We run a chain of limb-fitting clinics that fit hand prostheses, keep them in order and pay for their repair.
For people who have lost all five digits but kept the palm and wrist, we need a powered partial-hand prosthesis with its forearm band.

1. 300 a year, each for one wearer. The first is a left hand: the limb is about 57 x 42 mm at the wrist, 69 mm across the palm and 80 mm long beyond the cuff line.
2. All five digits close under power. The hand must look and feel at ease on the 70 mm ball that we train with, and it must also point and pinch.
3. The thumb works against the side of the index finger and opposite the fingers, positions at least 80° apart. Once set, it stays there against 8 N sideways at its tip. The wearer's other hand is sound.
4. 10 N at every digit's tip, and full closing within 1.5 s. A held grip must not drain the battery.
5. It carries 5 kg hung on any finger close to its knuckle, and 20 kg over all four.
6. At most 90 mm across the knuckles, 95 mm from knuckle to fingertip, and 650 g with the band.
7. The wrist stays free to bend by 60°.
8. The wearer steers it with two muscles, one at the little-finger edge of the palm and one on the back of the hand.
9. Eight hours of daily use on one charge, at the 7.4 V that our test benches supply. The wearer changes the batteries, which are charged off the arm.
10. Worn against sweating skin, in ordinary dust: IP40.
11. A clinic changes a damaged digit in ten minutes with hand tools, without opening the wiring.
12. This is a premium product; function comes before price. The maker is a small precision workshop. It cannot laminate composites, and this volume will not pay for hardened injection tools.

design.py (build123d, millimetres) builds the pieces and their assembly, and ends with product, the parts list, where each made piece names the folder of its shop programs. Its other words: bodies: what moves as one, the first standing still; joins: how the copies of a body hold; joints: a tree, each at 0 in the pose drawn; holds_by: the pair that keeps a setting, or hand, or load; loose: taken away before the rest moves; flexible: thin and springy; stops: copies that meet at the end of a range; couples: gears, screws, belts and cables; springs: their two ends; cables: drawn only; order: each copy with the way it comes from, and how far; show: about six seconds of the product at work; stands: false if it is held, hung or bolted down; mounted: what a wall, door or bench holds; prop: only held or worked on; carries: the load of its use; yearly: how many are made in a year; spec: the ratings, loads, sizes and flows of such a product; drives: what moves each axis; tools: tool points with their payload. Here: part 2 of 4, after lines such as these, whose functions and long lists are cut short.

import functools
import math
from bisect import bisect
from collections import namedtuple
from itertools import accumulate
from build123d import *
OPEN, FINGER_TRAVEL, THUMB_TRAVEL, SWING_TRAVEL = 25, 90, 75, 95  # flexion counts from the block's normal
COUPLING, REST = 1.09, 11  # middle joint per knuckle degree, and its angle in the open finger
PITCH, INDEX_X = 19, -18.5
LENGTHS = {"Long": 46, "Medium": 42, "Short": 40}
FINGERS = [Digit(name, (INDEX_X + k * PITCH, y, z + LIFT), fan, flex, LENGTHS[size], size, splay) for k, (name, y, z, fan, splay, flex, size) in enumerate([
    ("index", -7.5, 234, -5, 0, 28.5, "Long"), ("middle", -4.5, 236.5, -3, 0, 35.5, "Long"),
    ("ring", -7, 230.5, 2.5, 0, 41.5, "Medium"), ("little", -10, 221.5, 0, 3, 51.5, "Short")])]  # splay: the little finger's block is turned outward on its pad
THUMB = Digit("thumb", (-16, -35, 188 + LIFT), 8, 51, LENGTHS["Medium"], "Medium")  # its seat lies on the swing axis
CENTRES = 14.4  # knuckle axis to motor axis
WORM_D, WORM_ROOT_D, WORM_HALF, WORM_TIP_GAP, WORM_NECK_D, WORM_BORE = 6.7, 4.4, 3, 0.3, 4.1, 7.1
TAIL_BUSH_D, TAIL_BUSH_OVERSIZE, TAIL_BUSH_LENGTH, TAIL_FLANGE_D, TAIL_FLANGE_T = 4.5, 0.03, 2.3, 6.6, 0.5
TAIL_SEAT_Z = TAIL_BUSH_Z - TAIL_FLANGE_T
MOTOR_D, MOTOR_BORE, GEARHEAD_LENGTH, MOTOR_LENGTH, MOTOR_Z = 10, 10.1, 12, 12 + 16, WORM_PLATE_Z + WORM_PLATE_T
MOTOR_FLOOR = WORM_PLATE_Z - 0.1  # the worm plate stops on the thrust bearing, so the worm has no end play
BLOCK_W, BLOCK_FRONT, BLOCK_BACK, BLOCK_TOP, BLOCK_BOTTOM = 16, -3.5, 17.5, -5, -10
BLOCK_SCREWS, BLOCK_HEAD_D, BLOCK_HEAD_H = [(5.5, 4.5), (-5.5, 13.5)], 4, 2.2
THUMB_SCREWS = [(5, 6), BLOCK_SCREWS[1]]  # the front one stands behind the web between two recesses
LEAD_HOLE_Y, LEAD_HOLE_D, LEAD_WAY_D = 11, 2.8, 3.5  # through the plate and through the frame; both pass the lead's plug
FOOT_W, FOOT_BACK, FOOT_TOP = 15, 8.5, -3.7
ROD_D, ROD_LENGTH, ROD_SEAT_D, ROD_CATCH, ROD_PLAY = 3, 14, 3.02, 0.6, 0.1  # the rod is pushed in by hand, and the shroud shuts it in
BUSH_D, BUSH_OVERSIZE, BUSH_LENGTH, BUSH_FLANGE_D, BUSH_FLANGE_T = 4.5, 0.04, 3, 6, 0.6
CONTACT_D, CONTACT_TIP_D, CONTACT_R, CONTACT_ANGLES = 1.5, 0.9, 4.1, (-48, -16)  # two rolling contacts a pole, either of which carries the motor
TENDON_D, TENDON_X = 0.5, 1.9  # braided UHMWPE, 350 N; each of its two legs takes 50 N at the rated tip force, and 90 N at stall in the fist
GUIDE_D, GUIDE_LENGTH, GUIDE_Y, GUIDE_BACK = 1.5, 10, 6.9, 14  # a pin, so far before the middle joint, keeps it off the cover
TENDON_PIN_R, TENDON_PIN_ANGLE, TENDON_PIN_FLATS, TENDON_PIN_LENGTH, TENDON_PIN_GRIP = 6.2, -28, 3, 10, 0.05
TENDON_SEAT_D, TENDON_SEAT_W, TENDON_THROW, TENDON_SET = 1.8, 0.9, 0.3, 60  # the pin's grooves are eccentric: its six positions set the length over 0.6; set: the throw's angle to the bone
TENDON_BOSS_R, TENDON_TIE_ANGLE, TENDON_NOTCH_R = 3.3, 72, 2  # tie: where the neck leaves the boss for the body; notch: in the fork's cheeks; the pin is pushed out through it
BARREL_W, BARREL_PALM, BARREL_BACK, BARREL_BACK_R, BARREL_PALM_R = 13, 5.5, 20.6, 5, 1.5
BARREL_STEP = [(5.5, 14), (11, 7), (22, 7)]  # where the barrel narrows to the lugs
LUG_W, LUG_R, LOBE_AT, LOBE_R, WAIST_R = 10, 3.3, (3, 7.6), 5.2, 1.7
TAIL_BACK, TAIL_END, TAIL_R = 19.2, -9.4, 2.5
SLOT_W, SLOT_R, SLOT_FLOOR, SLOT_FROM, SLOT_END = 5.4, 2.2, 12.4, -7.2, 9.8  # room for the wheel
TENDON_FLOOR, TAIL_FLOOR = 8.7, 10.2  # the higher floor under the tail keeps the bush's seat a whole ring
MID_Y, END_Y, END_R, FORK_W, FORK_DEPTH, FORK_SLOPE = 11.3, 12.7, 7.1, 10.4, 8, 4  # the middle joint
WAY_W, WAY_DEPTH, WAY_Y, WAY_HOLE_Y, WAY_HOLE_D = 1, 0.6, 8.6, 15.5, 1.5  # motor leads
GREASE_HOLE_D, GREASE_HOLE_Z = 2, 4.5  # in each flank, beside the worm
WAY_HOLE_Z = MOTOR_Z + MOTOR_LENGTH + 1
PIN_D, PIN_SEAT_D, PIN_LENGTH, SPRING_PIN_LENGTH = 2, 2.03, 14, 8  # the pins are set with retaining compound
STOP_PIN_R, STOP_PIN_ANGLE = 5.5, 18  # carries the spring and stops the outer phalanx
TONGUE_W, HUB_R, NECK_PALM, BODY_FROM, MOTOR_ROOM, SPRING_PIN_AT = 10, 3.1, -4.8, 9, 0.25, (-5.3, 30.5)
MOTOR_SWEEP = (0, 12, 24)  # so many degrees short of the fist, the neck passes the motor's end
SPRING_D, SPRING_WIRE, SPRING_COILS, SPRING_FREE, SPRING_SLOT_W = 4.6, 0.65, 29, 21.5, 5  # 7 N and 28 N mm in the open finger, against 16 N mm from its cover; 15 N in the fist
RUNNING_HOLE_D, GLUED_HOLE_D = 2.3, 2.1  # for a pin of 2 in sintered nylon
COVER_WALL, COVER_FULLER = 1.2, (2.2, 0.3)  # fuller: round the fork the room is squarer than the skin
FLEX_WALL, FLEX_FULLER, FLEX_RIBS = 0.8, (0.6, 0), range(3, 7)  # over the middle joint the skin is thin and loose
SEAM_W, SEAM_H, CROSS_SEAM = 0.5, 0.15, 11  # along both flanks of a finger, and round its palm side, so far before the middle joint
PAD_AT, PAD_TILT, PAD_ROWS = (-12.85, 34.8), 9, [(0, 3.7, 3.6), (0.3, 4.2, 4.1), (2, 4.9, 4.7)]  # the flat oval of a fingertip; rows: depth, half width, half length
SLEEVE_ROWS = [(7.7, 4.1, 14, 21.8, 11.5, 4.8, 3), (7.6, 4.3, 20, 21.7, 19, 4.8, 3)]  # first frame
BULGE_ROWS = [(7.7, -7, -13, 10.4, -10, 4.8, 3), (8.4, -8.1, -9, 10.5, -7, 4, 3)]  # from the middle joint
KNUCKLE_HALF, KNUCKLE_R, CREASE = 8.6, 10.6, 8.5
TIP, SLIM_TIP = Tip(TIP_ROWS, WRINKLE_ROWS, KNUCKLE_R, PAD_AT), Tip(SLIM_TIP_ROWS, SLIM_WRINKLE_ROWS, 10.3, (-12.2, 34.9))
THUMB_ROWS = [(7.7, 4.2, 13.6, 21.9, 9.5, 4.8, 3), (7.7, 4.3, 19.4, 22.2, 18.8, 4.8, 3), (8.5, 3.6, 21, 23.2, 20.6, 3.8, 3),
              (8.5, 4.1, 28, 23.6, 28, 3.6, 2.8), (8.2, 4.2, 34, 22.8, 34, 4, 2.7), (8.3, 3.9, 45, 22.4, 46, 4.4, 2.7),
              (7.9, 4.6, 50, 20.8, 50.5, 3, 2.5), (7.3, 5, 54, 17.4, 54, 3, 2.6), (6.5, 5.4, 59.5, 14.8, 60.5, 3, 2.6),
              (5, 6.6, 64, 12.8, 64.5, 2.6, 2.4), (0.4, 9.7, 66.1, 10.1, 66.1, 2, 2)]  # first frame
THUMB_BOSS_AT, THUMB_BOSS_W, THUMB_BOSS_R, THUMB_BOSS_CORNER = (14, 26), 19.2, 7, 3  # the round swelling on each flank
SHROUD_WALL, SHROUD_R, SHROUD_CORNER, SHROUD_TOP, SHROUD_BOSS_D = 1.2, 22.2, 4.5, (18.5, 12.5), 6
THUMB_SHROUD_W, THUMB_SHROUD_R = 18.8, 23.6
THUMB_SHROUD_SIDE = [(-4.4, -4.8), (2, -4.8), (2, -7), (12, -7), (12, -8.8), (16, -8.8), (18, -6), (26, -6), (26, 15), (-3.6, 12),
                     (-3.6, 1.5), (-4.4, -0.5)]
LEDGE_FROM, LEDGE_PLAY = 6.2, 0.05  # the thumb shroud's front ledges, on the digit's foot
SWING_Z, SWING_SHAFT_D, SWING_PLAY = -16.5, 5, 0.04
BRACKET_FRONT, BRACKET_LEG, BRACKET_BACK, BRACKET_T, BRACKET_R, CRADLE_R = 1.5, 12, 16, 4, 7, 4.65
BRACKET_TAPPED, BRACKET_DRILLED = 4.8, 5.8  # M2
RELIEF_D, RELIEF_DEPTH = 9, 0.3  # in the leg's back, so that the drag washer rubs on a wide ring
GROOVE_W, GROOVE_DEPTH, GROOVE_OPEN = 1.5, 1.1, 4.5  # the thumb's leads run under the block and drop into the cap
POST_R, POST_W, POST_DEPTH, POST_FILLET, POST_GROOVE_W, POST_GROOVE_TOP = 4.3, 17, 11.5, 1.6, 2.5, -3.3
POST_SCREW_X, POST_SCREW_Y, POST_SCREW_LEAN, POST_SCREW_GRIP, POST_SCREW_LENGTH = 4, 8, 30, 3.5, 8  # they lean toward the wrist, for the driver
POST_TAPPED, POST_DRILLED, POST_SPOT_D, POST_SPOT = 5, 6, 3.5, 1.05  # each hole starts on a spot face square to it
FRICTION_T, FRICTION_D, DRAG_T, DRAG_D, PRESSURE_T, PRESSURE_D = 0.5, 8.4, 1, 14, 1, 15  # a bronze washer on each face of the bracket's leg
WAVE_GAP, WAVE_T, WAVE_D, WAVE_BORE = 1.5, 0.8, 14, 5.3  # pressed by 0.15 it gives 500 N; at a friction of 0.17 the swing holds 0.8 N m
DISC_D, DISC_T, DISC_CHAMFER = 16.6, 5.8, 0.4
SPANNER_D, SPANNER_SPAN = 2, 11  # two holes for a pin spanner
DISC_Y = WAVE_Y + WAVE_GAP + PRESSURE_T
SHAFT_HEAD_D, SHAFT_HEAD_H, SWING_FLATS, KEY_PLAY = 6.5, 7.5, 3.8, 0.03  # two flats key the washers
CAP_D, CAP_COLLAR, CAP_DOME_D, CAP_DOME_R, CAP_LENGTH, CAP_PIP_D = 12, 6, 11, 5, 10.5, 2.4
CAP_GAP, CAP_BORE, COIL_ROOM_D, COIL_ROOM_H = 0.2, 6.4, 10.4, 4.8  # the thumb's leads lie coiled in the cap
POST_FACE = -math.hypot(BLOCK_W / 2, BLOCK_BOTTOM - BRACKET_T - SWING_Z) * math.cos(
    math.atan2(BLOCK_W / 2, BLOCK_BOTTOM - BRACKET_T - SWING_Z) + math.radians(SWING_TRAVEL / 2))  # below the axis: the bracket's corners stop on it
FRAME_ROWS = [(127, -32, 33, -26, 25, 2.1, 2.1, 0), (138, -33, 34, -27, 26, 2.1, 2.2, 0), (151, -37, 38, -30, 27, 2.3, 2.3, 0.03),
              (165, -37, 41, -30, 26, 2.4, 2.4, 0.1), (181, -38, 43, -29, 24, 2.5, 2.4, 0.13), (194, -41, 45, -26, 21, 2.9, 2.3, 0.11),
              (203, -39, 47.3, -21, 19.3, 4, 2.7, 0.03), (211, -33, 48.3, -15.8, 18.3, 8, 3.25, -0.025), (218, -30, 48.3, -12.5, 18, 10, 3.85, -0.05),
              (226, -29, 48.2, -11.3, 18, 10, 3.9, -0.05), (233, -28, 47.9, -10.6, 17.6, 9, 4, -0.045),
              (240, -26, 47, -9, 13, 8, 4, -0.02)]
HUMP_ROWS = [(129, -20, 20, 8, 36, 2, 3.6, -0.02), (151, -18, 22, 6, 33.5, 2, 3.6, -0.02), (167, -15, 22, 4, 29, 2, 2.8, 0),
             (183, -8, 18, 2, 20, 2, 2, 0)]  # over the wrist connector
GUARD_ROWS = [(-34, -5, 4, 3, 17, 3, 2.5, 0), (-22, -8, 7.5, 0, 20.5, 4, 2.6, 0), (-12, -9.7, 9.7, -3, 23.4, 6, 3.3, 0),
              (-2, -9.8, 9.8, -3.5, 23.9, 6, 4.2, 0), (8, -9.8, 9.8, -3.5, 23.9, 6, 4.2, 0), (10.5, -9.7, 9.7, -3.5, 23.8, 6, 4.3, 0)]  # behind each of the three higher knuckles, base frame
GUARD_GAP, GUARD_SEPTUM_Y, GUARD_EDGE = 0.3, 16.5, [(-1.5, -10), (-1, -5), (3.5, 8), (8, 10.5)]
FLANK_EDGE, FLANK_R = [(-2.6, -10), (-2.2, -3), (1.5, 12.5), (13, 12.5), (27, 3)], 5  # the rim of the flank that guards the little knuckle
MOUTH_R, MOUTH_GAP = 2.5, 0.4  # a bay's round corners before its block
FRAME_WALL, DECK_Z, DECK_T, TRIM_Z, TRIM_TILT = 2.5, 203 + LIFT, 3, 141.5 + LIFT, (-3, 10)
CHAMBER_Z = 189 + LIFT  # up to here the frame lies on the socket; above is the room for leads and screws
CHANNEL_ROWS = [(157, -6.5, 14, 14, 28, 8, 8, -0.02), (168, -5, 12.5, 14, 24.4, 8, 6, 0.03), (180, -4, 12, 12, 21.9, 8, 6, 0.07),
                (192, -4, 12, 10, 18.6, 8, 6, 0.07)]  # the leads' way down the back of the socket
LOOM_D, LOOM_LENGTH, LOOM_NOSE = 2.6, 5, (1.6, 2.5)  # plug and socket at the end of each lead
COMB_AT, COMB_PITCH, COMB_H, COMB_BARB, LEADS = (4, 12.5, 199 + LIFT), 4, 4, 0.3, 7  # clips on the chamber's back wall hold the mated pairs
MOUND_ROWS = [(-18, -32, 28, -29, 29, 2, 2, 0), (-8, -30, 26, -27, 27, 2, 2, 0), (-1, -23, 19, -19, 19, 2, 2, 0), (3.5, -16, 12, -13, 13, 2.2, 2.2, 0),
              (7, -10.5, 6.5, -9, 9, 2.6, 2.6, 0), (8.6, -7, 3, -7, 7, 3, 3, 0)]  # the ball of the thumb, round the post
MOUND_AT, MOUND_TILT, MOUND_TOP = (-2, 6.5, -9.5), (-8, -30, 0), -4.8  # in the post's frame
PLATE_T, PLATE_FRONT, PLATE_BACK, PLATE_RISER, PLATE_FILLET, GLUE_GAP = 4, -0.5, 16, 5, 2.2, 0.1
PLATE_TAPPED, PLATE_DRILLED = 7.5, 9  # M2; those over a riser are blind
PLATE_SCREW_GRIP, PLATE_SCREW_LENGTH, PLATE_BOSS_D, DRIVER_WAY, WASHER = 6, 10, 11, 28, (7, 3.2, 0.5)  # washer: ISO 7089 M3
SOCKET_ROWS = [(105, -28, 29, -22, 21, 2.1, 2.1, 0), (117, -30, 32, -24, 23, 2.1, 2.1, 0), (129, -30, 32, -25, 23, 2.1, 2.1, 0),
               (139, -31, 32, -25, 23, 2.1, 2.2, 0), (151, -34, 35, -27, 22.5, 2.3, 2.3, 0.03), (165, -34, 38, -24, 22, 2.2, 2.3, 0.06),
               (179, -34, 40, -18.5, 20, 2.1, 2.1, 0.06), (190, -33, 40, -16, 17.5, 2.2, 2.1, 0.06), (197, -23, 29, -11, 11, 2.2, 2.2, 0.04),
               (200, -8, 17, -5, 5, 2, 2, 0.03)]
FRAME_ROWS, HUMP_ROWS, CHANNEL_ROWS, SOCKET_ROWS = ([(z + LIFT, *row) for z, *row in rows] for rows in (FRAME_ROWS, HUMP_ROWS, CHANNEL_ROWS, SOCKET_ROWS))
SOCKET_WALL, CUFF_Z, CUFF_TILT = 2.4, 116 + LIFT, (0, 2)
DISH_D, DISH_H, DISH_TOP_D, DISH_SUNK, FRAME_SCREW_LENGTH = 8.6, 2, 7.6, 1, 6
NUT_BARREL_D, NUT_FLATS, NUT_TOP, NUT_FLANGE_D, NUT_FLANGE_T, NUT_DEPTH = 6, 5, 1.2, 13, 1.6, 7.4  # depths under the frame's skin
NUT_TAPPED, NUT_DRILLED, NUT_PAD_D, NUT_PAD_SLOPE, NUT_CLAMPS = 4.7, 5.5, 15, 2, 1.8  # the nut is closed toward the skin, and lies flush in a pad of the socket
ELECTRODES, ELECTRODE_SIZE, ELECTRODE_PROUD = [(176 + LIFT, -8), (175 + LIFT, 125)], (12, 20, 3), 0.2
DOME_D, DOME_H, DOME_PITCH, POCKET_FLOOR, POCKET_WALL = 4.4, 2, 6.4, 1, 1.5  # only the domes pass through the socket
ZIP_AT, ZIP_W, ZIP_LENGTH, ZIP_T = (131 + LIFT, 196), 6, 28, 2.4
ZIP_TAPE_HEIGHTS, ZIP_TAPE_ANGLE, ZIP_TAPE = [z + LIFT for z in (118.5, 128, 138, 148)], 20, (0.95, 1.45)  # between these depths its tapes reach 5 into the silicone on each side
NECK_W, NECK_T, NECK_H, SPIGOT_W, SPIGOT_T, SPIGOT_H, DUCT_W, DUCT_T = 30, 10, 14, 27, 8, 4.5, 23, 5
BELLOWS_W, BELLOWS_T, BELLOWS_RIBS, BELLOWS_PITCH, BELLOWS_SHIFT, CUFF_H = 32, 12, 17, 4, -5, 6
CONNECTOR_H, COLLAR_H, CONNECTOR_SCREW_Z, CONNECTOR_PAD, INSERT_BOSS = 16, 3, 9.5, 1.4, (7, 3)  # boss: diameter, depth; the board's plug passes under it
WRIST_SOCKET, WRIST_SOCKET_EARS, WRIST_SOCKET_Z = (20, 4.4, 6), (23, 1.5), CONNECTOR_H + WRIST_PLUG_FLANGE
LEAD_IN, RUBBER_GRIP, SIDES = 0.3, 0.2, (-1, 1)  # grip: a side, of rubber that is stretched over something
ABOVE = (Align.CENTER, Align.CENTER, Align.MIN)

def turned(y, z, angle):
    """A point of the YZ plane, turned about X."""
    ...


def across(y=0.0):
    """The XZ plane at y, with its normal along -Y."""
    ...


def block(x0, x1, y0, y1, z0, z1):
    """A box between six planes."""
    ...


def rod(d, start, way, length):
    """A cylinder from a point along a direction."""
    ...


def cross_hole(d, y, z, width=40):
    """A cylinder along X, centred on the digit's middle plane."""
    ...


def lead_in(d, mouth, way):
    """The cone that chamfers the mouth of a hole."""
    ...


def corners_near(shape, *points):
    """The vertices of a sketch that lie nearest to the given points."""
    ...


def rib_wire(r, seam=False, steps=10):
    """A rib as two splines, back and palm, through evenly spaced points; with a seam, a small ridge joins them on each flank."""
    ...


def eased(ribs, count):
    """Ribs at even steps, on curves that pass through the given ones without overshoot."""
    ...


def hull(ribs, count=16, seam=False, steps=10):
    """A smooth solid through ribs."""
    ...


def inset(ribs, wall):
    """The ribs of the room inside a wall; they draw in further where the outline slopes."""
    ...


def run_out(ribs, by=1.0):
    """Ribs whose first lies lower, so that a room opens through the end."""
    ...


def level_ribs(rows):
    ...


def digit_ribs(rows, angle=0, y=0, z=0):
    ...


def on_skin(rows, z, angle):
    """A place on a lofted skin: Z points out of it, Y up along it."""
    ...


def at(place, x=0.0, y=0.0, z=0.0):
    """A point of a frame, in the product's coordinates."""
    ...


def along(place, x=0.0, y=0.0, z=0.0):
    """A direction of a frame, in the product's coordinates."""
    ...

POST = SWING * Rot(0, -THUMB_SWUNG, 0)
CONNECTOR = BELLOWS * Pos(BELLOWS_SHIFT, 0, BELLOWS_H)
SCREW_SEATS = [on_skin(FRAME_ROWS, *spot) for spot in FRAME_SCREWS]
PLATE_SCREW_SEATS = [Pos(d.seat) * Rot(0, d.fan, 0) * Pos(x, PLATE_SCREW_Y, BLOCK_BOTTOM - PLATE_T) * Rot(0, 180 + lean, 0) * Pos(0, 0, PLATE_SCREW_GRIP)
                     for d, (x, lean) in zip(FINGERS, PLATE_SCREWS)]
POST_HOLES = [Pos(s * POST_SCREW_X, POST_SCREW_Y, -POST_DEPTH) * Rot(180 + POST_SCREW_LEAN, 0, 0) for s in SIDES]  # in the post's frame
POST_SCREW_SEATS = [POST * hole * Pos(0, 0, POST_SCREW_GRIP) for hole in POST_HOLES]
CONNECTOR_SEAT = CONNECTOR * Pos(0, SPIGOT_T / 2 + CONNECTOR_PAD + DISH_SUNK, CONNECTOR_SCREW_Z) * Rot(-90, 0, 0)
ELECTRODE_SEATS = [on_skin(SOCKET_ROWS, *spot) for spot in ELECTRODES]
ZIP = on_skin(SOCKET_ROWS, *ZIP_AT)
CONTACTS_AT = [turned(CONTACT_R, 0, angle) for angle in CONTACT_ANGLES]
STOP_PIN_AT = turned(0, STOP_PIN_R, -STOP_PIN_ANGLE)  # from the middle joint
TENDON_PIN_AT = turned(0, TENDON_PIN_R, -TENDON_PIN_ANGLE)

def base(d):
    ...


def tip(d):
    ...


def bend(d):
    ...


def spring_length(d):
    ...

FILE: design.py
# ================================================================ phalanges
@functools.cache
def phalanx_side(length):
    """The first phalanx from the side: lug, lobe, tail, barrel and the round end of the fork."""
    lug_low = turned(0, -LUG_R, -OPEN)  # the flat from here to the tail lies just over the foot in the open finger
    heel = (lug_low[0] + (lug_low[1] - TAIL_END) / math.tan(math.radians(OPEN)), TAIL_END)
    rise = [(TAIL_BACK, 3), (BARREL_BACK, BARREL_STEP[-1][1])]
    with BuildSketch() as sketch:
        Polygon(lug_low, heel, (TAIL_BACK, TAIL_END), *rise, (BARREL_BACK, length - FORK_DEPTH), (END_Y + END_R, length), (BARREL_PALM + 1.5, length),
                (BARREL_PALM + 1.5, length - FORK_DEPTH + 1), (BARREL_PALM, length - FORK_DEPTH - FORK_SLOPE), (BARREL_PALM, LOBE_AT[1]), LOBE_AT, (0, 0), align=None)
        with Locations((END_Y, length)):
            Circle(END_R)
        Circle(LUG_R)
        with Locations(LOBE_AT):
            Circle(LOBE_R)
        fillet(corners_near(sketch, (TAIL_BACK, TAIL_END)), TAIL_R)
        fillet(corners_near(sketch, rise[0]), 6)
        fillet(corners_near(sketch, (0, LUG_R), (BARREL_PALM, LOBE_AT[1] + LOBE_R), (BARREL_PALM + 1.5, length - FORK_DEPTH + 3)), WAIST_R)
        with Locations((MID_Y, length)), Locations(turned(*TENDON_PIN_AT, REST)):
            Circle(TENDON_NOTCH_R, mode=Mode.SUBTRACT)
    return sketch.sketch


def lead_way():
    """The groove in each flank that takes a motor lead from its contact to the hole behind the motor."""
    return [(WAY_Y, BARREL_STEP[-1][1] + 1), (WAY_Y, WAY_HOLE_Z - (WAY_HOLE_Y - WAY_Y)), (WAY_HOLE_Y, WAY_HOLE_Z)]


@functools.cache
def barrel_section(less=0.0):
    with BuildSketch() as sketch:
        with Locations((0, BARREL_PALM + less)):
            Rectangle(BARREL_W - 2 * less, BARREL_BACK - BARREL_PALM - 2 * less, align=(Align.CENTER, Align.MIN))
        fillet(sketch.vertices().group_by(Axis.Y)[0], BARREL_PALM_R - less)
        fillet(sketch.vertices().group_by(Axis.Y)[-1], BARREL_BACK_R - less)
    return sketch.sketch


def make_first_phalanx(length):
    """The motor's housing: two lugs straddle the wheel, a fork at the far end takes the outer phalanx."""
    half, top, low = BARREL_W / 2, length + END_R + 1, TAIL_END - 1
    with BuildPart() as part:
        with BuildSketch(Plane.XY.offset(low)):
            add(barrel_section())
            Rectangle(LUG_W, 2 * MID_Y)
        extrude(amount=top - low)
        with BuildSketch(Plane.YZ.offset(LUG_W / 2), Plane.YZ.offset(-LUG_W / 2 - half)):
            Polygon((0, low), (BARREL_STEP[-1][0], low), *BARREL_STEP[::-1], (0, BARREL_STEP[0][1]), align=None)
        extrude(amount=half, dir=(1, 0, 0), mode=Mode.SUBTRACT)
        extrude(Plane.YZ * phalanx_side(length), BARREL_W, both=True, mode=Mode.INTERSECT)
        up = (0, 0, 1)
        add([rod(d, (0, CENTRES, z), up, 2 * top) for d, z in (
            (MOTOR_BORE, MOTOR_FLOOR), (WORM_BORE, TAIL_SEAT_Z), (TAIL_BUSH_D, TAIL_END))], mode=Mode.SUBTRACT)
        add(block(-FORK_W / 2, FORK_W / 2, 0, 2 * MID_Y, length - FORK_DEPTH, top), mode=Mode.SUBTRACT)
        add(block(-SLOT_W / 2, SLOT_W / 2, -LUG_R - 1, TENDON_FLOOR, TAIL_END, top), mode=Mode.SUBTRACT)
        for floor, start in ((TAIL_FLOOR, 2 * TAIL_END), (SLOT_FLOOR, SLOT_FROM)):  # room for the wheel
            with BuildSketch(across(floor)), Locations((0, SLOT_END)):
                RectangleRounded(SLOT_W, SLOT_END - start, SLOT_R, align=(Align.CENTER, Align.MAX))
            extrude(amount=floor, mode=Mode.SUBTRACT)
        add([cross_hole(BUSH_D, 0, 0), *(cross_hole(CONTACT_D + 0.05, *spot) for spot in CONTACTS_AT), cross_hole(GUIDE_D + 0.05, GUIDE_Y, length - GUIDE_BACK), cross_hole(PIN_SEAT_D, MID_Y, length),
             cross_hole(PIN_SEAT_D, MID_Y + STOP_PIN_AT[0], length + STOP_PIN_AT[1]), cross_hole(WAY_HOLE_D, WAY_HOLE_Y, WAY_HOLE_Z),
             cross_hole(GREASE_HOLE_D, CENTRES, GREASE_HOLE_Z)], mode=Mode.SUBTRACT)
        add([lead_in(WORM_BORE, (0, CENTRES, MOTOR_FLOOR), (0, 0, -1)), *(lead_in(BUSH_D, (s * LUG_W / 2, 0, 0), (-s, 0, 0)) for s in SIDES)], mode=Mode.SUBTRACT)
        for x in (half - WAY_DEPTH, -half):
            with BuildSketch(Plane.YZ.offset(x)):
                for a, b in zip(lead_way(), lead_way()[1:]):
                    SlotArc(Edge.make_line(a, b), WAY_W)
            extrude(amount=WAY_DEPTH, mode=Mode.SUBTRACT)
    return part.part


def make_long_phalanx():
    return make_first_phalanx(LENGTHS["Long"])


def make_medium_phalanx():
    return make_first_phalanx(LENGTHS["Medium"])


def make_short_phalanx():
    return make_first_phalanx(LENGTHS["Short"])


def outer_bone(shape, length):
    """Middle and end bone in one. The back of its neck rests on the stop pin in the open finger; its palm side runs straight from the hub over the tendon's boss into the body."""
    stop = turned(0, BODY_FROM + 1, math.degrees(math.asin(PIN_D / 2 / STOP_PIN_R)) - STOP_PIN_ANGLE - REST)
    closed = REST + COUPLING * FINGER_TRAVEL
    spring_pin, stop_pin = Vector(*SPRING_PIN_AT), Vector(*turned(*STOP_PIN_AT, -closed))
    way = (stop_pin - spring_pin).normalized()  # the spring lies deepest in the closed finger
    floor = way.rotate(Axis.Z, -90) * SPRING_SLOT_W / 2
    flank = math.degrees(math.acos((HUB_R - TENDON_BOSS_R) / TENDON_PIN_R)) - TENDON_PIN_ANGLE
    on_boss = lambda angle: tuple(c + v for c, v in zip(TENDON_PIN_AT, turned(0, TENDON_BOSS_R, angle)))
    with BuildPart() as part:
        add(hull(inset(digit_ribs(shape.rows), COVER_WALL)[:-2], 14))
        add(block(-20, 20, -20, 20, 0, BODY_FROM), mode=Mode.SUBTRACT)
        with BuildSketch(Plane.YZ):
            Circle(HUB_R)
            Polygon((0, 0), stop, (stop[0] - 1, BODY_FROM + 1), (NECK_PALM, BODY_FROM + 1), on_boss(TENDON_TIE_ANGLE), on_boss(flank), turned(0, HUB_R, flank), align=None)
            with Locations(TENDON_PIN_AT):
                Circle(TENDON_BOSS_R)
        extrude(amount=TONGUE_W / 2, both=True)
        with BuildSketch(Plane.YZ):
            end = spring_pin - way * PIN_D
            Polygon(*(tuple(p)[:2] for p in (end + floor, stop_pin + floor, stop_pin - 4 * floor, end - 4 * floor)), align=None)
        extrude(amount=SPRING_SLOT_W / 2, both=True, mode=Mode.SUBTRACT)
        add(block(-SPRING_SLOT_W / 2, SPRING_SLOT_W / 2, -10, 10, -10, BODY_FROM), mode=Mode.SUBTRACT)  # room for the tendon's eyes
        with BuildSketch(Plane.YZ), Locations(TENDON_PIN_AT):
            RegularPolygon((TENDON_PIN_FLATS - TENDON_PIN_GRIP) / 2, 6, major_radius=False, rotation=90 + TENDON_SET)  # a flat faces the palm
        extrude(amount=TONGUE_W, both=True, mode=Mode.SUBTRACT)
        motor_end = (0, CENTRES - MID_Y, MOTOR_Z + MOTOR_LENGTH + MOTOR_ROOM - length)  # it stands into the fork of the shorter fingers
        add([Rot(short - closed, 0, 0) * rod(MOTOR_D + 2 * MOTOR_ROOM, motor_end, (0, 0, -1), MOTOR_D) for short in MOTOR_SWEEP], mode=Mode.SUBTRACT)
        add([cross_hole(RUNNING_HOLE_D, 0, 0), cross_hole(GLUED_HOLE_D, *SPRING_PIN_AT)], mode=Mode.SUBTRACT)
    return part.part


def make_outer_phalanx():
    return outer_bone(TIP, LENGTHS["Medium"])


def make_slim_outer_phalanx():
    return outer_bone(SLIM_TIP, LENGTHS["Short"])


def make_tendon_pin():
    """Seat and adjuster of the tendon: a hexagon with an eccentric groove for each eye."""
    with BuildPart() as part:
        with BuildSketch():
            RegularPolygon(TENDON_PIN_FLATS / 2, 6, major_radius=False)
        extrude(amount=TENDON_PIN_LENGTH)
        add([Pos(TENDON_THROW, 0, TENDON_PIN_LENGTH / 2 + s * TENDON_X - TENDON_SEAT_W / 2) * washer(2 * TENDON_PIN_FLATS, TENDON_SEAT_D, TENDON_SEAT_W) for s in SIDES], mode=Mode.SUBTRACT)
    return part.part


def make_thumb_tip():
    """Rigid: both pins of the fork go through its tongue."""
    z = THUMB.length
    with BuildPart() as part:
        add(hull(inset(digit_ribs(THUMB_ROWS), COVER_WALL)[5:-1], 12))
        add([cross_hole(2 * END_R + 0.6, END_Y, z), block(-20, 20, 0, 30, 0, z + END_R - 1)], mode=Mode.SUBTRACT)
        with BuildSketch(Plane.YZ), Locations((END_Y - 0.2, z - HUB_R)):
            RectangleRounded(3 * HUB_R, HUB_R + END_R + 1.5, 2, align=(Align.CENTER, Align.MIN))
        extrude(amount=TONGUE_W / 2, both=True)
        add([cross_hole(GLUED_HOLE_D, MID_Y, z), cross_hole(GLUED_HOLE_D, MID_Y + STOP_PIN_AT[0], z + STOP_PIN_AT[1])], mode=Mode.SUBTRACT)
    return part.part


def make_return_spring(d):
    with BuildPart() as part:
        Cylinder(SPRING_D / 2, spring_length(d), align=ABOVE)
        Cylinder(SPRING_D / 2 - SPRING_WIRE, spring_length(d), align=ABOVE, mode=Mode.SUBTRACT)
    return part.part


def make_index_spring():
    return make_return_spring(FINGERS[0])


def make_middle_spring():
    return make_return_spring(FINGERS[1])


def make_ring_spring():
    return make_return_spring(FINGERS[2])


def make_little_spring():
    return make_return_spring(FINGERS[3])


# ================================================================ covers and shrouds
def cover_ribs(d, wrinkle=()):
    if d is THUMB:
        return digit_ribs(THUMB_ROWS)
    angle, joint = bend(d), (MID_Y, d.length)
    crown = [(KNUCKLE_HALF, -CREASE / math.cos(math.radians(angle / 2)), 0, tip(d).crown, 0, 3.4, 2.9)]
    rows = sorted([*tip(d).rows, *wrinkle], key=lambda row: row[2])
    return digit_ribs(SLEEVE_ROWS) + digit_ribs(BULGE_ROWS, 0, *joint) + digit_ribs(crown, angle / 2, *joint) + digit_ribs(rows, angle, *joint)


def cross_seam(r):
    """A fine ridge round the palm half of a rib."""
    proud = r._replace(x0=r.x0 - SEAM_H, x1=r.x1 + SEAM_H, y0=r.y0 - 2 * SEAM_H)
    with BuildPart(mode=Mode.PRIVATE) as part:
        add(Solid.extrude(Face(rib_wire(proud)), (0, 0, -SEAM_W)))
        add(block(-20, 20, (r.y0 + r.y1) / 2 - 2 * SEAM_W, 2 * r.y1, 0, 2 * r.z1), mode=Mode.SUBTRACT)
    return part.part


def finger_pad():
    with BuildPart(mode=Mode.PRIVATE) as part:
        for depth, *halves in PAD_ROWS:
            with BuildSketch(Plane.XY.offset(depth)):
                Ellipse(*halves)
        loft(ruled=True)
    return part.part


@functools.cache
def cover_skin(d):
    ribs = cover_ribs(d, tip(d).wrinkle)
    with BuildPart(mode=Mode.PRIVATE) as part:
        add(hull(ribs, 64, seam=d is not THUMB))
        if d is THUMB:
            add(Pos(0, *THUMB_BOSS_AT) * drum(THUMB_BOSS_W, THUMB_BOSS_R, THUMB_BOSS_CORNER))
        else:
            add(cross_seam(min(eased(ribs, 64), key=lambda r: abs(r.z0 - d.length + CROSS_SEAM))))
            add(Pos(0, MID_Y, d.length) * Rot(bend(d), 0, 0) * Pos(0, *tip(d).pad) * Rot(-90 - PAD_TILT, 0, 0) * finger_pad())
    return part.part


@functools.cache
def cover_room(d):
    """A straight mouth that grips the barrel, and beyond it the room for the fork and the bone."""
    grip_to, ribs = d.length - FORK_DEPTH - FORK_SLOPE, []
    for k, pair in enumerate(zip(inset(cover_ribs(d), COVER_WALL)[:-1 if d is THUMB else -2], inset(cover_ribs(d), FLEX_WALL))):
        r, fuller = (pair[1], FLEX_FULLER) if d is not THUMB and k in FLEX_RIBS else (pair[0], COVER_FULLER)
        if r.z1 > grip_to:
            ribs.append(r._replace(n0=r.n0 + fuller[0], n1=r.n1 + fuller[1]) if r.z0 < d.length else r)
    start = inset(digit_ribs(SLEEVE_ROWS), COVER_WALL + 0.6)[-1]
    with BuildPart(mode=Mode.PRIVATE) as part:
        add(hull([start._replace(z0=grip_to - 8, z1=grip_to - 6), *ribs], 32))
        extrude(barrel_section(RUBBER_GRIP), grip_to)
    return part.part


def make_cover(d):
    """A one-piece sleeve of soft silicone, 20 Shore A."""
    with BuildPart() as part:
        add(cover_skin(d))
        add(cover_room(d), mode=Mode.SUBTRACT)
    return part.part


def make_index_cover():
    return make_cover(FINGERS[0])


def make_middle_cover():
    return make_cover(FINGERS[1])


def make_ring_cover():
    return make_cover(FINGERS[2])


def make_little_cover():
    return make_cover(FINGERS[3])


def make_thumb_cover():
    return make_cover(THUMB)

def drum(width, radius, corner):
    """A round-edged disc about X, such as the room that the tail of a phalanx sweeps."""
    with BuildPart(mode=Mode.PRIVATE) as part:
        Cylinder(radius, width, rotation=(0, 90, 0))
        fillet(part.edges().filter_by(GeomType.CIRCLE), corner)
    return part.part.rotate(Axis.X, 120)


def rod_room():
    """A shroud's blind seats for the knuckle rod, and the ramps that lead its ends into them."""
    end, catch, d = ROD_LENGTH / 2 + ROD_PLAY, ROD_LENGTH / 2 - ROD_CATCH, ROD_D + ROD_PLAY
    ramp = [(catch, 0), (catch, -d / 2 - 0.4), (end, BLOCK_FRONT)]
    with BuildPart(mode=Mode.PRIVATE) as part:
        with BuildSketch():
            Polygon(*ramp[::-1], *((-x, y) for x, y in ramp), align=None)
        extrude(amount=d / 2, both=True)
        add(cross_hole(d, 0, 0, 2 * end))
    return part.part


def make_knuckle_shroud():
    """Stands on foot and block, and springs over the ends of the knuckle rod, which it shuts in."""
    nose = -BLOCK_FRONT
    with BuildPart() as part:
        add(drum(BLOCK_W, SHROUD_R, SHROUD_CORNER))
        add(drum(BLOCK_W - 2 * SHROUD_WALL, SHROUD_R - SHROUD_WALL, SHROUD_CORNER - SHROUD_WALL), mode=Mode.SUBTRACT)
        with BuildSketch(Plane.YZ) as side:
            Polygon((-nose, FOOT_TOP), (FOOT_BACK + 0.3, FOOT_TOP), (FOOT_BACK + 0.3, BLOCK_TOP), (SHROUD_R + 1, BLOCK_TOP), (SHROUD_R + 1, SHROUD_TOP[1]),
                    (SHROUD_TOP[0] - 5, SHROUD_TOP[1]), (nose + 1, nose), (-nose, nose), align=None)
            fillet(corners_near(side, (-nose, nose), (nose + 1, nose), (SHROUD_TOP[0] - 5, SHROUD_TOP[1])), nose)
        extrude(amount=BLOCK_W, both=True, mode=Mode.INTERSECT)
        inner = LUG_W / 2 + BUSH_FLANGE_T + 0.2
        add([rod(SHROUD_BOSS_D, (s * inner, 0, 0), (s, 0, 0), BLOCK_W / 2 - inner) for s in (-1, 1)])
        add(rod_room(), mode=Mode.SUBTRACT)
    return part.part


def make_thumb_shroud():
    """Laps the block's flanks, and springs over the ends of the knuckle rod. Ledges before and behind the rod keep it from turning."""
    inner, catch = THUMB_SHROUD_W / 2 - SHROUD_WALL, ROD_LENGTH / 2 - ROD_CATCH
    with BuildPart() as part:
        add(drum(THUMB_SHROUD_W, THUMB_SHROUD_R, SHROUD_CORNER))
        add(drum(2 * inner, THUMB_SHROUD_R - SHROUD_WALL, SHROUD_CORNER - SHROUD_WALL), mode=Mode.SUBTRACT)
        with BuildSketch(Plane.YZ) as side:
            Polygon(*THUMB_SHROUD_SIDE, align=None)
            fillet(corners_near(side, *THUMB_SHROUD_SIDE[-3:]), SHROUD_CORNER)
        extrude(amount=THUMB_SHROUD_W, both=True, mode=Mode.INTERSECT)
        for s in (-1, 1):
            add(rod(SHROUD_BOSS_D, (s * catch, 0, 0), (s, 0, 0), inner - catch + 0.2))
            add(block(s * (inner - SHROUD_WALL), s * (inner + 0.2), FOOT_BACK + 0.5, BLOCK_BACK, BLOCK_TOP, BLOCK_TOP + SHROUD_WALL))  # rests on the block
            add(block(s * LEDGE_FROM, s * (inner + 0.2), BLOCK_FRONT, 0, FOOT_TOP + LEDGE_PLAY, -ROD_D / 2 - 0.3))
        add(rod_room(), mode=Mode.SUBTRACT)
    return part.part


# ================================================================ thumb rotator; origin on the swing axis, which is Y
@functools.cache
def bracket_leg():
    top = BLOCK_BOTTOM - SWING_Z
    with BuildSketch() as sketch:
        with Locations((0, top)):
            Rectangle(BLOCK_W, BRACKET_T, align=(Align.CENTER, Align.MAX))
        toe = turned(BRACKET_R, 0, -6)
        Polygon((-BLOCK_W / 2, top - BRACKET_T), (-toe[0], toe[1]), toe, (BLOCK_W / 2, top - BRACKET_T), align=None)
        with BuildLine():
            ThreePointArc((-toe[0], toe[1]), (0, -BRACKET_R), toe)
            Line(toe, (-toe[0], toe[1]))
        make_face()
    return sketch.sketch


@functools.cache
def bracket_cradle():
    with BuildSketch() as sketch:
        with Locations((0, BLOCK_BOTTOM - SWING_Z)):
            Rectangle(BLOCK_W, BRACKET_T, align=(Align.CENTER, Align.MAX))
        Circle(CRADLE_R, mode=Mode.SUBTRACT)
    return sketch.sketch


def make_thumb_bracket():
    top = BLOCK_BOTTOM - SWING_Z
    with BuildPart() as part:
        extrude(across(BRACKET_BACK) * bracket_leg(), BRACKET_BACK - BRACKET_LEG, dir=(0, -1, 0))
        extrude(across(BRACKET_LEG) * bracket_cradle(), BRACKET_LEG - BRACKET_FRONT, dir=(0, -1, 0))
        add(rod(SWING_SHAFT_D, (0, 0, 0), (0, 1, 0), BRACKET_BACK), mode=Mode.SUBTRACT)
        add([rod(RELIEF_D, (0, BRACKET_BACK, 0), (0, -1, 0), RELIEF_DEPTH), lead_in(SWING_SHAFT_D, (0, BRACKET_BACK - RELIEF_DEPTH, 0), (0, -1, 0))], mode=Mode.SUBTRACT)
        add([rod(d, (x, y, top), (0, 0, -1), depth) for x, y in THUMB_SCREWS for d, depth in ((2, BRACKET_TAPPED), (1.6, BRACKET_DRILLED))], mode=Mode.SUBTRACT)
        for end, depth in ((LEAD_HOLE_Y, GROOVE_DEPTH), (GROOVE_OPEN, BRACKET_T)):
            with BuildSketch(Plane.XY.offset(top)):
                SlotArc(Edge.make_line((0, 0), (0, end)), GROOVE_W)
            extrude(amount=-depth, mode=Mode.SUBTRACT)
    return part.part


@functools.cache
def post_section():
    with BuildSketch() as sketch:
        Circle(POST_R)
        Rectangle(2 * POST_R, POST_FACE, align=(Align.CENTER, Align.MAX))
        with Locations((0, -POST_FACE)):
            Rectangle(POST_W, POST_DEPTH - POST_FACE, align=(Align.CENTER, Align.MAX))
        fillet(corners_near(sketch, (-POST_R, -POST_FACE), (POST_R, -POST_FACE)), POST_FILLET)
        chamfer(sketch.vertices().group_by(Axis.Y)[0], 0.8)
    return sketch.sketch


def make_thumb_post():
    """Its foot is screwed and bonded into a pocket of the frame; its shoulders are the stops of the swing."""
    with BuildPart() as part:
        extrude(across(BRACKET_LEG - FRICTION_T) * post_section(), BRACKET_LEG - FRICTION_T - BRACKET_FRONT, dir=(0, -1, 0))
        add([rod(SWING_SHAFT_D, (0, 0, 0), (0, 1, 0), BRACKET_BACK), lead_in(SWING_SHAFT_D, (0, BRACKET_FRONT, 0), (0, 1, 0))], mode=Mode.SUBTRACT)
        with BuildSketch(across(BRACKET_FRONT + GROOVE_DEPTH)):  # for the thumb's leads
            SlotArc(Edge.make_line((0, POST_GROOVE_TOP - POST_GROOVE_W / 2), (0, -POST_DEPTH)), POST_GROOVE_W)
        extrude(amount=GROOVE_DEPTH, mode=Mode.SUBTRACT)
        add([hole * rod(d, (0, 0, 2), (0, 0, -1), depth + 2) for hole in POST_HOLES for d, depth in ((POST_SPOT_D, POST_SPOT), (3, POST_TAPPED), (2.5, POST_DRILLED))], mode=Mode.SUBTRACT)
    return part.part


def on_swing(y):
    """A turned piece on the swing axis, drawn along Z."""
    return POST * Pos(0, y, 0) * Rot(-90, 0, 0)


def turned_part(profile):
    """A solid of revolution about Z through points (radius, z)."""
    with BuildPart() as part:
        with BuildSketch(Plane.XZ):
            Polygon(*profile, align=None)
        revolve(axis=Axis.Z)
    return part.part


SWING_SEAT, SWING_FLAT_FROM = BRACKET_LEG - FRICTION_T - BRACKET_FRONT, BRACKET_BACK - BRACKET_FRONT - LEAD_IN
SWING_THREAD_FROM, SWING_END = DISC_Y - BRACKET_FRONT - 0.8, DISC_Y + DISC_T - BRACKET_FRONT - 0.3
SWING_SHAFT = [(0, -SHAFT_HEAD_H), (SHAFT_HEAD_D / 2 - 0.4, -SHAFT_HEAD_H), (SHAFT_HEAD_D / 2, 0.4 - SHAFT_HEAD_H), (SHAFT_HEAD_D / 2, 0),
               (SWING_SHAFT_D / 2 + 0.015, 0), (SWING_SHAFT_D / 2 + 0.015, SWING_SEAT - 0.3), (SWING_SHAFT_D / 2 - SWING_PLAY / 2, SWING_SEAT - 0.1),
               (SWING_SHAFT_D / 2 - SWING_PLAY / 2, SWING_END - 0.5), (SWING_SHAFT_D / 2 - 0.5, SWING_END), (0, SWING_END)]


def make_swing_shaft():
    with BuildPart() as part:
        add(turned_part(SWING_SHAFT))
        add([block(-SWING_SHAFT_D, SWING_SHAFT_D, s * (SWING_FLATS - KEY_PLAY) / 2, s * SWING_SHAFT_D, SWING_FLAT_FROM, SWING_END) for s in SIDES], mode=Mode.SUBTRACT)
    return part.part


def keyed_hole(play):
    """A washer's hole with two flats, for the swing shaft."""
    with BuildSketch() as sketch:
        Circle(SWING_SHAFT_D / 2 + play)
        Rectangle(2 * SWING_SHAFT_D, SWING_FLATS + 2 * play, mode=Mode.INTERSECT)
    return sketch.sketch


def make_swing_disc():
    """The nut that sets the swing's friction; a pin spanner turns it and a grub screw locks it."""
    with BuildPart() as part:
        Cylinder(DISC_D / 2, DISC_T, align=ABOVE)
        chamfer(part.edges().filter_by(GeomType.CIRCLE), DISC_CHAMFER)
        Hole(SWING_SHAFT_D / 2)
        with GridLocations(1, SPANNER_SPAN, 1, 2):
            Hole(SPANNER_D / 2)
        add(rod(2.5, (0, 0, DISC_T / 2), (1, 0, 0), DISC_D), mode=Mode.SUBTRACT)
    return part.part


def washer(d, bore, thickness):
    with BuildPart() as part:
        Cylinder(d / 2, thickness, align=ABOVE)
        Hole(bore / 2)
    return part.part


def make_friction_washer():
    return washer(FRICTION_D, WAVE_BORE, FRICTION_T)


def keyed_washer(d, thickness, play):
    with BuildPart() as part:
        Cylinder(d / 2, thickness, align=ABOVE)
        extrude(keyed_hole(play), thickness, mode=Mode.SUBTRACT)
    return part.part


def make_drag_washer():
    """Its hole is broached to the shaft, so that the thumb has no free swing."""
    return keyed_washer(DRAG_D, DRAG_T, 0)


def make_pressure_washer():
    return keyed_washer(PRESSURE_D, PRESSURE_T, (WAVE_BORE - SWING_SHAFT_D) / 2)


def make_wave_washer():
    """A saddle with two waves, drawn a little into the faces that it presses."""
    half, bite = WAVE_D / 2, 0.075
    rise = (WAVE_GAP - WAVE_T) / 2 + bite
    with BuildPart() as part:
        with BuildSketch(Plane.YZ):
            with BuildLine():
                low, high = (ThreePointArc((-half, z + rise), (0, z), (half, z + rise)) for z in (rise - bite, rise - bite + WAVE_T))
                Line(low @ 0, high @ 0)
                Line(low @ 1, high @ 1)
            make_face()
        revolve(axis=Axis((0, 0, -half ** 2 / (2 * rise)), (0, 1, 0)))
        Cylinder(half - 0.05, 4 * WAVE_GAP, mode=Mode.INTERSECT)
        extrude(keyed_hole((WAVE_BORE - SWING_SHAFT_D) / 2), WAVE_D, both=True, mode=Mode.SUBTRACT)
    return part.part


CAP_DOME = [(CAP_DOME_D / 2, CAP_COLLAR), (CAP_PIP_D / 2, CAP_LENGTH - 0.6)]


def make_swing_cap():
    with BuildPart() as part:
        with BuildSketch(Plane.XZ):
            with BuildLine():
                Polyline(CAP_DOME[1], (CAP_PIP_D / 2, CAP_LENGTH), (0, CAP_LENGTH), (0, SHAFT_HEAD_H), (CAP_BORE / 2, SHAFT_HEAD_H), (CAP_BORE / 2, COIL_ROOM_H),
                         (COIL_ROOM_D / 2, COIL_ROOM_H), (COIL_ROOM_D / 2, CAP_GAP), (CAP_D / 2, CAP_GAP), (CAP_D / 2, CAP_COLLAR - 0.5), CAP_DOME[0])
                RadiusArc(*CAP_DOME, -CAP_DOME_R)
            make_face()
        revolve(axis=Axis.Z)
    return part.part


# ================================================================ frame, plate and socket
def stair_point(d, x, z):
    p = at(base(d), x, 0, z)
    return p[0], p[2]


def plate_steps():
    """For each pair of neighbours, the x of the riser's open face and of its back, under the higher block."""
    out = []
    for a, b in zip(FINGERS, FINGERS[1:]):
        high, way = (a, 1) if a.seat[2] > b.seat[2] else (b, -1)
        face = stair_point(high, way * BLOCK_W / 2, BLOCK_BOTTOM)[0]
        out.append((face, face - way * PLATE_RISER))
    return out


def pad_z(d, x, z):
    """Height at x of the plane that lies z over a finger's knuckle axis, in its base frame."""
    x0, z0 = stair_point(d, 0, z)
    return z0 - (x - x0) * math.tan(math.radians(d.fan))


def plate_lines():
    """The plate's top and its underside, from the palm side: a pad under each block, joined by risers."""
    left, right = stair_point(FINGERS[0], -BLOCK_W / 2, BLOCK_BOTTOM)[0], stair_point(FINGERS[-1], BLOCK_W / 2, BLOCK_BOTTOM)[0]
    return [[(x, pad_z(d, x, z)) for d, pair in zip(FINGERS, zip([left, *xs], [*xs, right])) for x in pair]
            for xs, z in zip(zip(*plate_steps()), (BLOCK_BOTTOM, BLOCK_BOTTOM - PLATE_T))]


@functools.cache
def plate_stair():
    top, under = plate_lines()
    with BuildSketch() as sketch:
        Polygon(*under, *top[::-1], align=None)
        offset(amount=PLATE_FILLET)  # out and back: the hollow corners keep the cutter's radius
        offset(amount=-PLATE_FILLET)
    return sketch.sketch


def plate_screw_hole(seat):
    """Mouth and way of a tapped hole for a screw from below; it starts just under the plate."""
    return at(seat, z=0.5 - PLATE_SCREW_GRIP), along(seat, z=-1)


def plate_spans():
    """For each pad: x from, to and y from, to. The knuckles stand in an arch."""
    xs = [FINGERS[0].seat[0] - PITCH, *(face for face, _ in plate_steps()), FINGERS[-1].seat[0] + PITCH]
    return [(x0, x1, d.seat[1] + PLATE_FRONT, d.seat[1] + PLATE_BACK) for d, x0, x1 in zip(FINGERS, xs, xs[1:])]


def make_knuckle_plate():
    with BuildPart() as plan:
        add([block(*span, DECK_Z, 2 * DECK_Z) for span in plate_spans()])
    with BuildPart() as part:
        extrude(Plane.XZ * plate_stair(), 30, both=True)
        add(plan.part, mode=Mode.INTERSECT)
        for d in FINGERS:
            holes = [*((size, x, y, depth) for x, y in BLOCK_SCREWS for size, depth in ((2, PLATE_TAPPED), (1.6, PLATE_DRILLED))), (LEAD_HOLE_D, 0, LEAD_HOLE_Y, PLATE_DRILLED)]
            add([base(d) * rod(size, (x, y, BLOCK_BOTTOM + 1), (0, 0, -1), depth + 1) for size, x, y, depth in holes], mode=Mode.SUBTRACT)
        add([rod(3, *plate_screw_hole(seat), PLATE_T + 1.5) for seat in PLATE_SCREW_SEATS], mode=Mode.SUBTRACT)
    return part.part


def below_plane(z, tilt):
    return Pos(0, 0, z) * Rot(*tilt, 0) * block(-80, 80, -80, 80, -40, 0)


def knuckle_bay(d):
    """The room for a block and its shroud, in the base frame. It is open to the palm through a mouth with round corners."""
    half, front, (left, right) = BLOCK_W / 2 + GUARD_GAP, BLOCK_FRONT - GUARD_GAP, (bay_reach(d, side) for side in SIDES)
    mouth = [reach if reach > PITCH - half else BLOCK_W / 2 + MOUTH_GAP + MOUTH_R / 2 * (reach > half) for reach in (left, right)]
    with BuildPart(mode=Mode.PRIVATE) as part:
        with BuildSketch(Plane.XY.offset(BLOCK_TOP - GUARD_GAP)) as pocket:
            with Locations((0, front)):
                Rectangle(2 * half, SHROUD_R + GUARD_GAP - front, align=(Align.CENTER, Align.MIN))
            fillet(pocket.vertices().group_by(Axis.Y)[-1], SHROUD_CORNER + GUARD_GAP)
        extrude(amount=40)
        add([block(-half, half, front, BLOCK_BACK + GUARD_GAP, BLOCK_BOTTOM, 0), block(-left, right, PLATE_FRONT, GUARD_SEPTUM_Y, BLOCK_BOTTOM, 30)])
        with BuildSketch(across(PLATE_FRONT)) as opening:
            with Locations((-mouth[0], BLOCK_BOTTOM)):
                Rectangle(sum(mouth), 40, align=Align.MIN)
            fillet(opening.vertices().group_by(Axis.Y)[0], MOUTH_R)
        extrude(amount=30)
    return part.part


def rim_cut(line, radius, x0, x1):
    """What is trimmed off above a line of the YZ plane, whose corners are rounded."""
    with BuildPart(mode=Mode.PRIVATE) as part:
        with BuildSketch(Plane.YZ.offset(x0)) as edge:
            Polygon((-30, BLOCK_BOTTOM), *line, (line[-1][0], 30), (-30, 30), align=None)
            fillet(corners_near(edge, *line[1:-1]), radius)
        extrude(amount=x1 - x0, dir=(1, 0, 0))
    return part.part


def slab(width, thickness, z0, z1, radius=None, x=0.0):
    """A flat bar along Z with rounded edges."""
    with BuildPart(mode=Mode.PRIVATE) as part:
        with BuildSketch(Plane.XY.offset(z0)), Locations((x, 0)):
            RectangleRounded(width, thickness, radius or thickness / 2 - 0.5)
        extrude(amount=z1 - z0)
    return part.part


THUMB_LEAD_WAY = Pos(0, BRACKET_FRONT, 1.5 - POST_DEPTH) * Rot(120, 0, 0)  # in the post's frame: from the groove in its face to the chamber


def bay_reach(d, side):
    """How far a knuckle's bay is open sideways: to the end wall, up to a higher neighbour, or over a lower one."""
    k, half = FINGERS.index(d) + side, BLOCK_W / 2 + GUARD_GAP
    if k not in range(len(FINGERS)):
        return half
    return PITCH - half + (-0.2 if FINGERS[k].seat[2] > d.seat[2] else 1.5)


def nut_section(play=0.0):
    """An anchor nut's barrel: two flats keep it from turning in the frame."""
    with BuildSketch(mode=Mode.PRIVATE) as sketch:
        Circle(NUT_BARREL_D / 2 + play)
        Rectangle(2 * NUT_BARREL_D, NUT_FLATS + 2 * play, mode=Mode.INTERSECT)
    return sketch.sketch


def nut_hole(play=0.0):
    return Solid.extrude(nut_section(play).face(), (0, 0, -NUT_DEPTH))


def comb():
    """A row of clips that are open toward the palm; its back runs into the chamber's wall."""
    with BuildPart(mode=Mode.PRIVATE) as part:
        with BuildSketch(Plane(COMB_AT).offset((LOOM_LENGTH - COMB_H) / 2)):
            with Locations((0, -LOOM_D / 2)):
                Rectangle(LEADS * COMB_PITCH + LOOM_D / 2, 3 * LOOM_D, align=(Align.CENTER, Align.MIN))
            with GridLocations(COMB_PITCH, 1, LEADS, 1):
                Circle(LOOM_D / 2, mode=Mode.SUBTRACT)
                Rectangle(LOOM_D - 2 * COMB_BARB, LOOM_D, align=(Align.CENTER, Align.MAX), mode=Mode.SUBTRACT)
        extrude(amount=COMB_H)
    return part.part


def make_frame():
    """Its room is the socket's own skin: it bears on it all round, and narrows toward the wrist, so a carried load hangs on the heel of the hand."""
    body, guard = level_ribs(FRAME_ROWS), hull(level_ribs(GUARD_ROWS), 9, steps=16)
    with BuildPart() as mound:
        add(Pos(MOUND_AT) * Rot(MOUND_TILT) * hull(level_ribs(MOUND_ROWS), 12))
        add(block(-50, 50, -50, 50, MOUND_TOP, 30), mode=Mode.SUBTRACT)
    with BuildPart() as chamber:
        add(hull(inset(body, FRAME_WALL)[3:-3], 12))
        add(below_plane(CHAMBER_Z, (0, 0)), mode=Mode.SUBTRACT)
        under = plate_lines()[1]
        for (x0, z0), (x1, z1) in zip(under[::2], under[1::2]):  # the deck steps with the plate
            add(block(x0 - DECK_T - 10 * (x0 == under[0][0]), x1 + DECK_T + 10 * (x1 == under[-1][0]), -80, 80, min(z0, z1) - DECK_T, 2 * DECK_Z), mode=Mode.SUBTRACT)
        add([seat * rod(PLATE_BOSS_D, (0, 0, 0), (0, 0, -1), PLATE_SCREW_GRIP) for seat in PLATE_SCREW_SEATS], mode=Mode.SUBTRACT)
        add(comb(), mode=Mode.SUBTRACT)
    with BuildPart() as part:
        add(hull(body, 26, steps=24))
        add(hull(level_ribs(HUMP_ROWS), 8))
        for d in FINGERS[:-1]:
            add(base(d) * guard)
        add(POST * mound.part)
        for room in (socket_body(), chamber.part, hull(level_ribs(CHANNEL_ROWS), 6)):
            add(room, mode=Mode.SUBTRACT)
        add(below_plane(TRIM_Z, TRIM_TILT), mode=Mode.SUBTRACT)
        # knuckle bays, open to the palm, with a wall left at each end of the row
        for d in FINGERS:
            add(base(d) * knuckle_bay(d), mode=Mode.SUBTRACT)
        add([base(FINGERS[0]) * rim_cut(GUARD_EDGE, 4, -PITCH, 0), base(FINGERS[-1]) * rim_cut(FLANK_EDGE, FLANK_R, 2 - BLOCK_W / 2, PITCH)], mode=Mode.SUBTRACT)
        # the plate's bed, and a hole under each knuckle for its leads
        for x0, x1, y0, y1 in plate_spans():
            with BuildPart(mode=Mode.PRIVATE) as bed:
                extrude(Plane.XZ * plate_bed(), 30, both=True)
                add(block(x0 - 2 * GLUE_GAP, x1 + 2 * GLUE_GAP, y0 - GLUE_GAP, y1 + GLUE_GAP, DECK_Z, 2 * DECK_Z), mode=Mode.INTERSECT)
            add(bed.part, mode=Mode.SUBTRACT)
        for d in FINGERS:
            add(base(d) * rod(LEAD_WAY_D, (0, LEAD_HOLE_Y, BLOCK_BOTTOM - 1), (0, 0, -1), PLATE_T + DECK_T + PLATE_DRILLED), mode=Mode.SUBTRACT)
        for seat, grip in [*((seat, PLATE_SCREW_GRIP) for seat in PLATE_SCREW_SEATS), *((seat, POST_SCREW_GRIP) for seat in POST_SCREW_SEATS)]:
            add([seat * rod(3.4, (0, 0, 0), (0, 0, -1), grip + 1.5), seat * rod(WASHER[0] + 0.4, (0, 0, 0), (0, 0, 1), DRIVER_WAY)], mode=Mode.SUBTRACT)
        # thumb: the post's pocket, room for the swing, a way for the leads
        add(POST * block(-POST_W / 2 - GLUE_GAP, POST_W / 2 + GLUE_GAP, BRACKET_FRONT - GLUE_GAP, BRACKET_LEG - FRICTION_T, -POST_DEPTH, 5), mode=Mode.SUBTRACT)
        add([POST * rod(PRESSURE_D + 0.8, (0, BRACKET_LEG - 1, 0), (0, 1, 0), 12), POST * rod(DISC_D + 1, (0, DISC_Y - 0.5, 0), (0, 1, 0), 12),
             POST * rod(CAP_D + 0.8, (0, BRACKET_FRONT + 1, 0), (0, -1, 0), CAP_LENGTH + 2), POST * THUMB_LEAD_WAY * rod(LEAD_WAY_D, (0, 0, -1), (0, 0, 1), 15),
             POST * rod(LEAD_WAY_D, (0, BRACKET_FRONT - GROOVE_DEPTH, 0), (0, 0, -1), POST_DEPTH - 1)], mode=Mode.SUBTRACT)
        # wrist: a tunnel for the connector, and over it the seat of the wrist socket; both are open toward the limb
        (w, t, h), (ears_w, ears_h), top = WRIST_SOCKET, WRIST_SOCKET_EARS, WRIST_SOCKET_Z + WRIST_SOCKET[2]
        add([CONNECTOR * Pos(0, -0.2, 0) * slab(SPIGOT_W + 0.4, SPIGOT_T + 0.4, -CUFF_H, WRIST_SOCKET_Z), CONNECTOR * slab(NECK_W + 0.4, NECK_T - 0.6, -CUFF_H, COLLAR_H + 0.3),
             *(CONNECTOR * block(-width / 2 - GLUE_GAP, width / 2 + GLUE_GAP, -12, t / 2 + GLUE_GAP, start, top + GLUE_GAP)
               for width, start in ((w, -CUFF_H), (ears_w, top - ears_h - GLUE_GAP)))], mode=Mode.SUBTRACT)
        add([seat * rod(DISH_D + 0.3, (0, 0, -DISH_SUNK), (0, 0, 1), 8) for seat in [*SCREW_SEATS, CONNECTOR_SEAT]], mode=Mode.SUBTRACT)
        add([CONNECTOR_SEAT * rod(3.4, (0, 0, 0), (0, 0, -1), 4), *(seat * nut_hole(0.15) for seat in SCREW_SEATS)], mode=Mode.SUBTRACT)
        w, h, t = ELECTRODE_SIZE
        for seat in ELECTRODE_SEATS:  # a flat bed behind each electrode, and a groove for its lead
            add([seat * slab(w + 0.4, h + 0.4, -2 * t, ELECTRODE_PROUD, 3.2), seat * block(-1, 1, h / 2 - 1, h / 2 + 6, -2 * t, 1)], mode=Mode.SUBTRACT)
    return part.part


@functools.cache
def plate_bed():
    """The plate's underside and all that lies above it, with room for the glue."""
    under = plate_lines()[1]
    with BuildSketch() as sketch:
        Polygon(*under, (under[-1][0], DECK_Z + 50), (under[0][0], DECK_Z + 50), align=None)
        offset(amount=PLATE_FILLET + GLUE_GAP, kind=Kind.INTERSECTION)
        offset(amount=-PLATE_FILLET)
    return sketch.sketch


@functools.cache
def socket_body():
    """A flat boss over each anchor nut keeps the silicone thick between its flange and the frame."""
    with BuildPart(mode=Mode.PRIVATE) as part:
        add(hull(level_ribs(SOCKET_ROWS), 22))
        add([seat * Solid.make_cone(NUT_PAD_D / 2, NUT_FLANGE_D / 2, NUT_FLANGE_T + NUT_CLAMPS, Plane((0, 0, -NUT_DEPTH))) for seat in SCREW_SEATS])
    return part.part


def dome_spots():
    return [(0, k * DOME_PITCH) for k in (-1, 0, 1)]


@functools.cache
def socket_skin():
    """With the zip's slit, holes for the anchors, and a pocket for each electrode that is open inward only for its domes."""
    w, h, t = ELECTRODE_SIZE
    with BuildPart() as part:
        add(socket_body())
        add([below_plane(CUFF_Z, CUFF_TILT), ZIP * block(-ZIP_W / 2, ZIP_W / 2, -ZIP_LENGTH, ZIP_LENGTH / 2, -6, 3), *(seat * nut_hole() for seat in SCREW_SEATS)], mode=Mode.SUBTRACT)
        for seat in ELECTRODE_SEATS:
            add([seat * slab(w - 2 * RUBBER_GRIP, h - 2 * RUBBER_GRIP, ELECTRODE_PROUD - t, t, 3 - RUBBER_GRIP), *(seat * rod(DOME_D, (*spot, 0), (0, 0, -1), t + DOME_H) for spot in dome_spots())], mode=Mode.SUBTRACT)
    return part.part


@functools.cache
def socket_room():
    """The wearer's wrist and what is left of the hand, less the pads over nuts and electrodes."""
    ribs, (w, h, t) = inset(level_ribs(SOCKET_ROWS), SOCKET_WALL), ELECTRODE_SIZE
    z = ribs[-1].z0 - SOCKET_WALL
    with BuildPart() as part:
        add(hull([*run_out(ribs, 4)[:-2], ribs[-2]._replace(z0=z - 2, z1=z - 2), ribs[-1]._replace(z0=z, z1=z)], 20))
        for seat in SCREW_SEATS:
            add(seat * Solid.make_cone(NUT_PAD_D / 2, NUT_PAD_D / 2 + NUT_PAD_SLOPE * 4, 4, Plane((0, 0, -NUT_DEPTH))), mode=Mode.SUBTRACT)
            add(seat * rod(NUT_FLANGE_D, (0, 0, NUT_FLANGE_T - NUT_DEPTH), (0, 0, -1), NUT_FLANGE_T + 2))
        add([seat * slab(w + 2 * POCKET_WALL, h + 2 * POCKET_WALL, ELECTRODE_PROUD - t - POCKET_FLOOR, 0, 3 + POCKET_WALL) for seat in ELECTRODE_SEATS], mode=Mode.SUBTRACT)
    return part.part

@functools.cache
def zip_layer(*depths):
    """A layer of the socket's wall, as wide as the zip's tapes, between two depths under its skin."""
    sections = []
    for z in ZIP_TAPE_HEIGHTS:
        spots = [on_skin(SOCKET_ROWS, z, ZIP_AT[1] + k * ZIP_TAPE_ANGLE / 2) for k in range(-2, 3)]
        outside, inside = (Edge.make_spline([(*at(spot, z=-depth)[:2], z) for spot in spots]) for depth in depths)
        sections.append(Wire([outside, Edge.make_line(outside @ 1, inside @ 1), inside, Edge.make_line(inside @ 0, outside @ 0)]))
    return Solid.make_loft(sections)
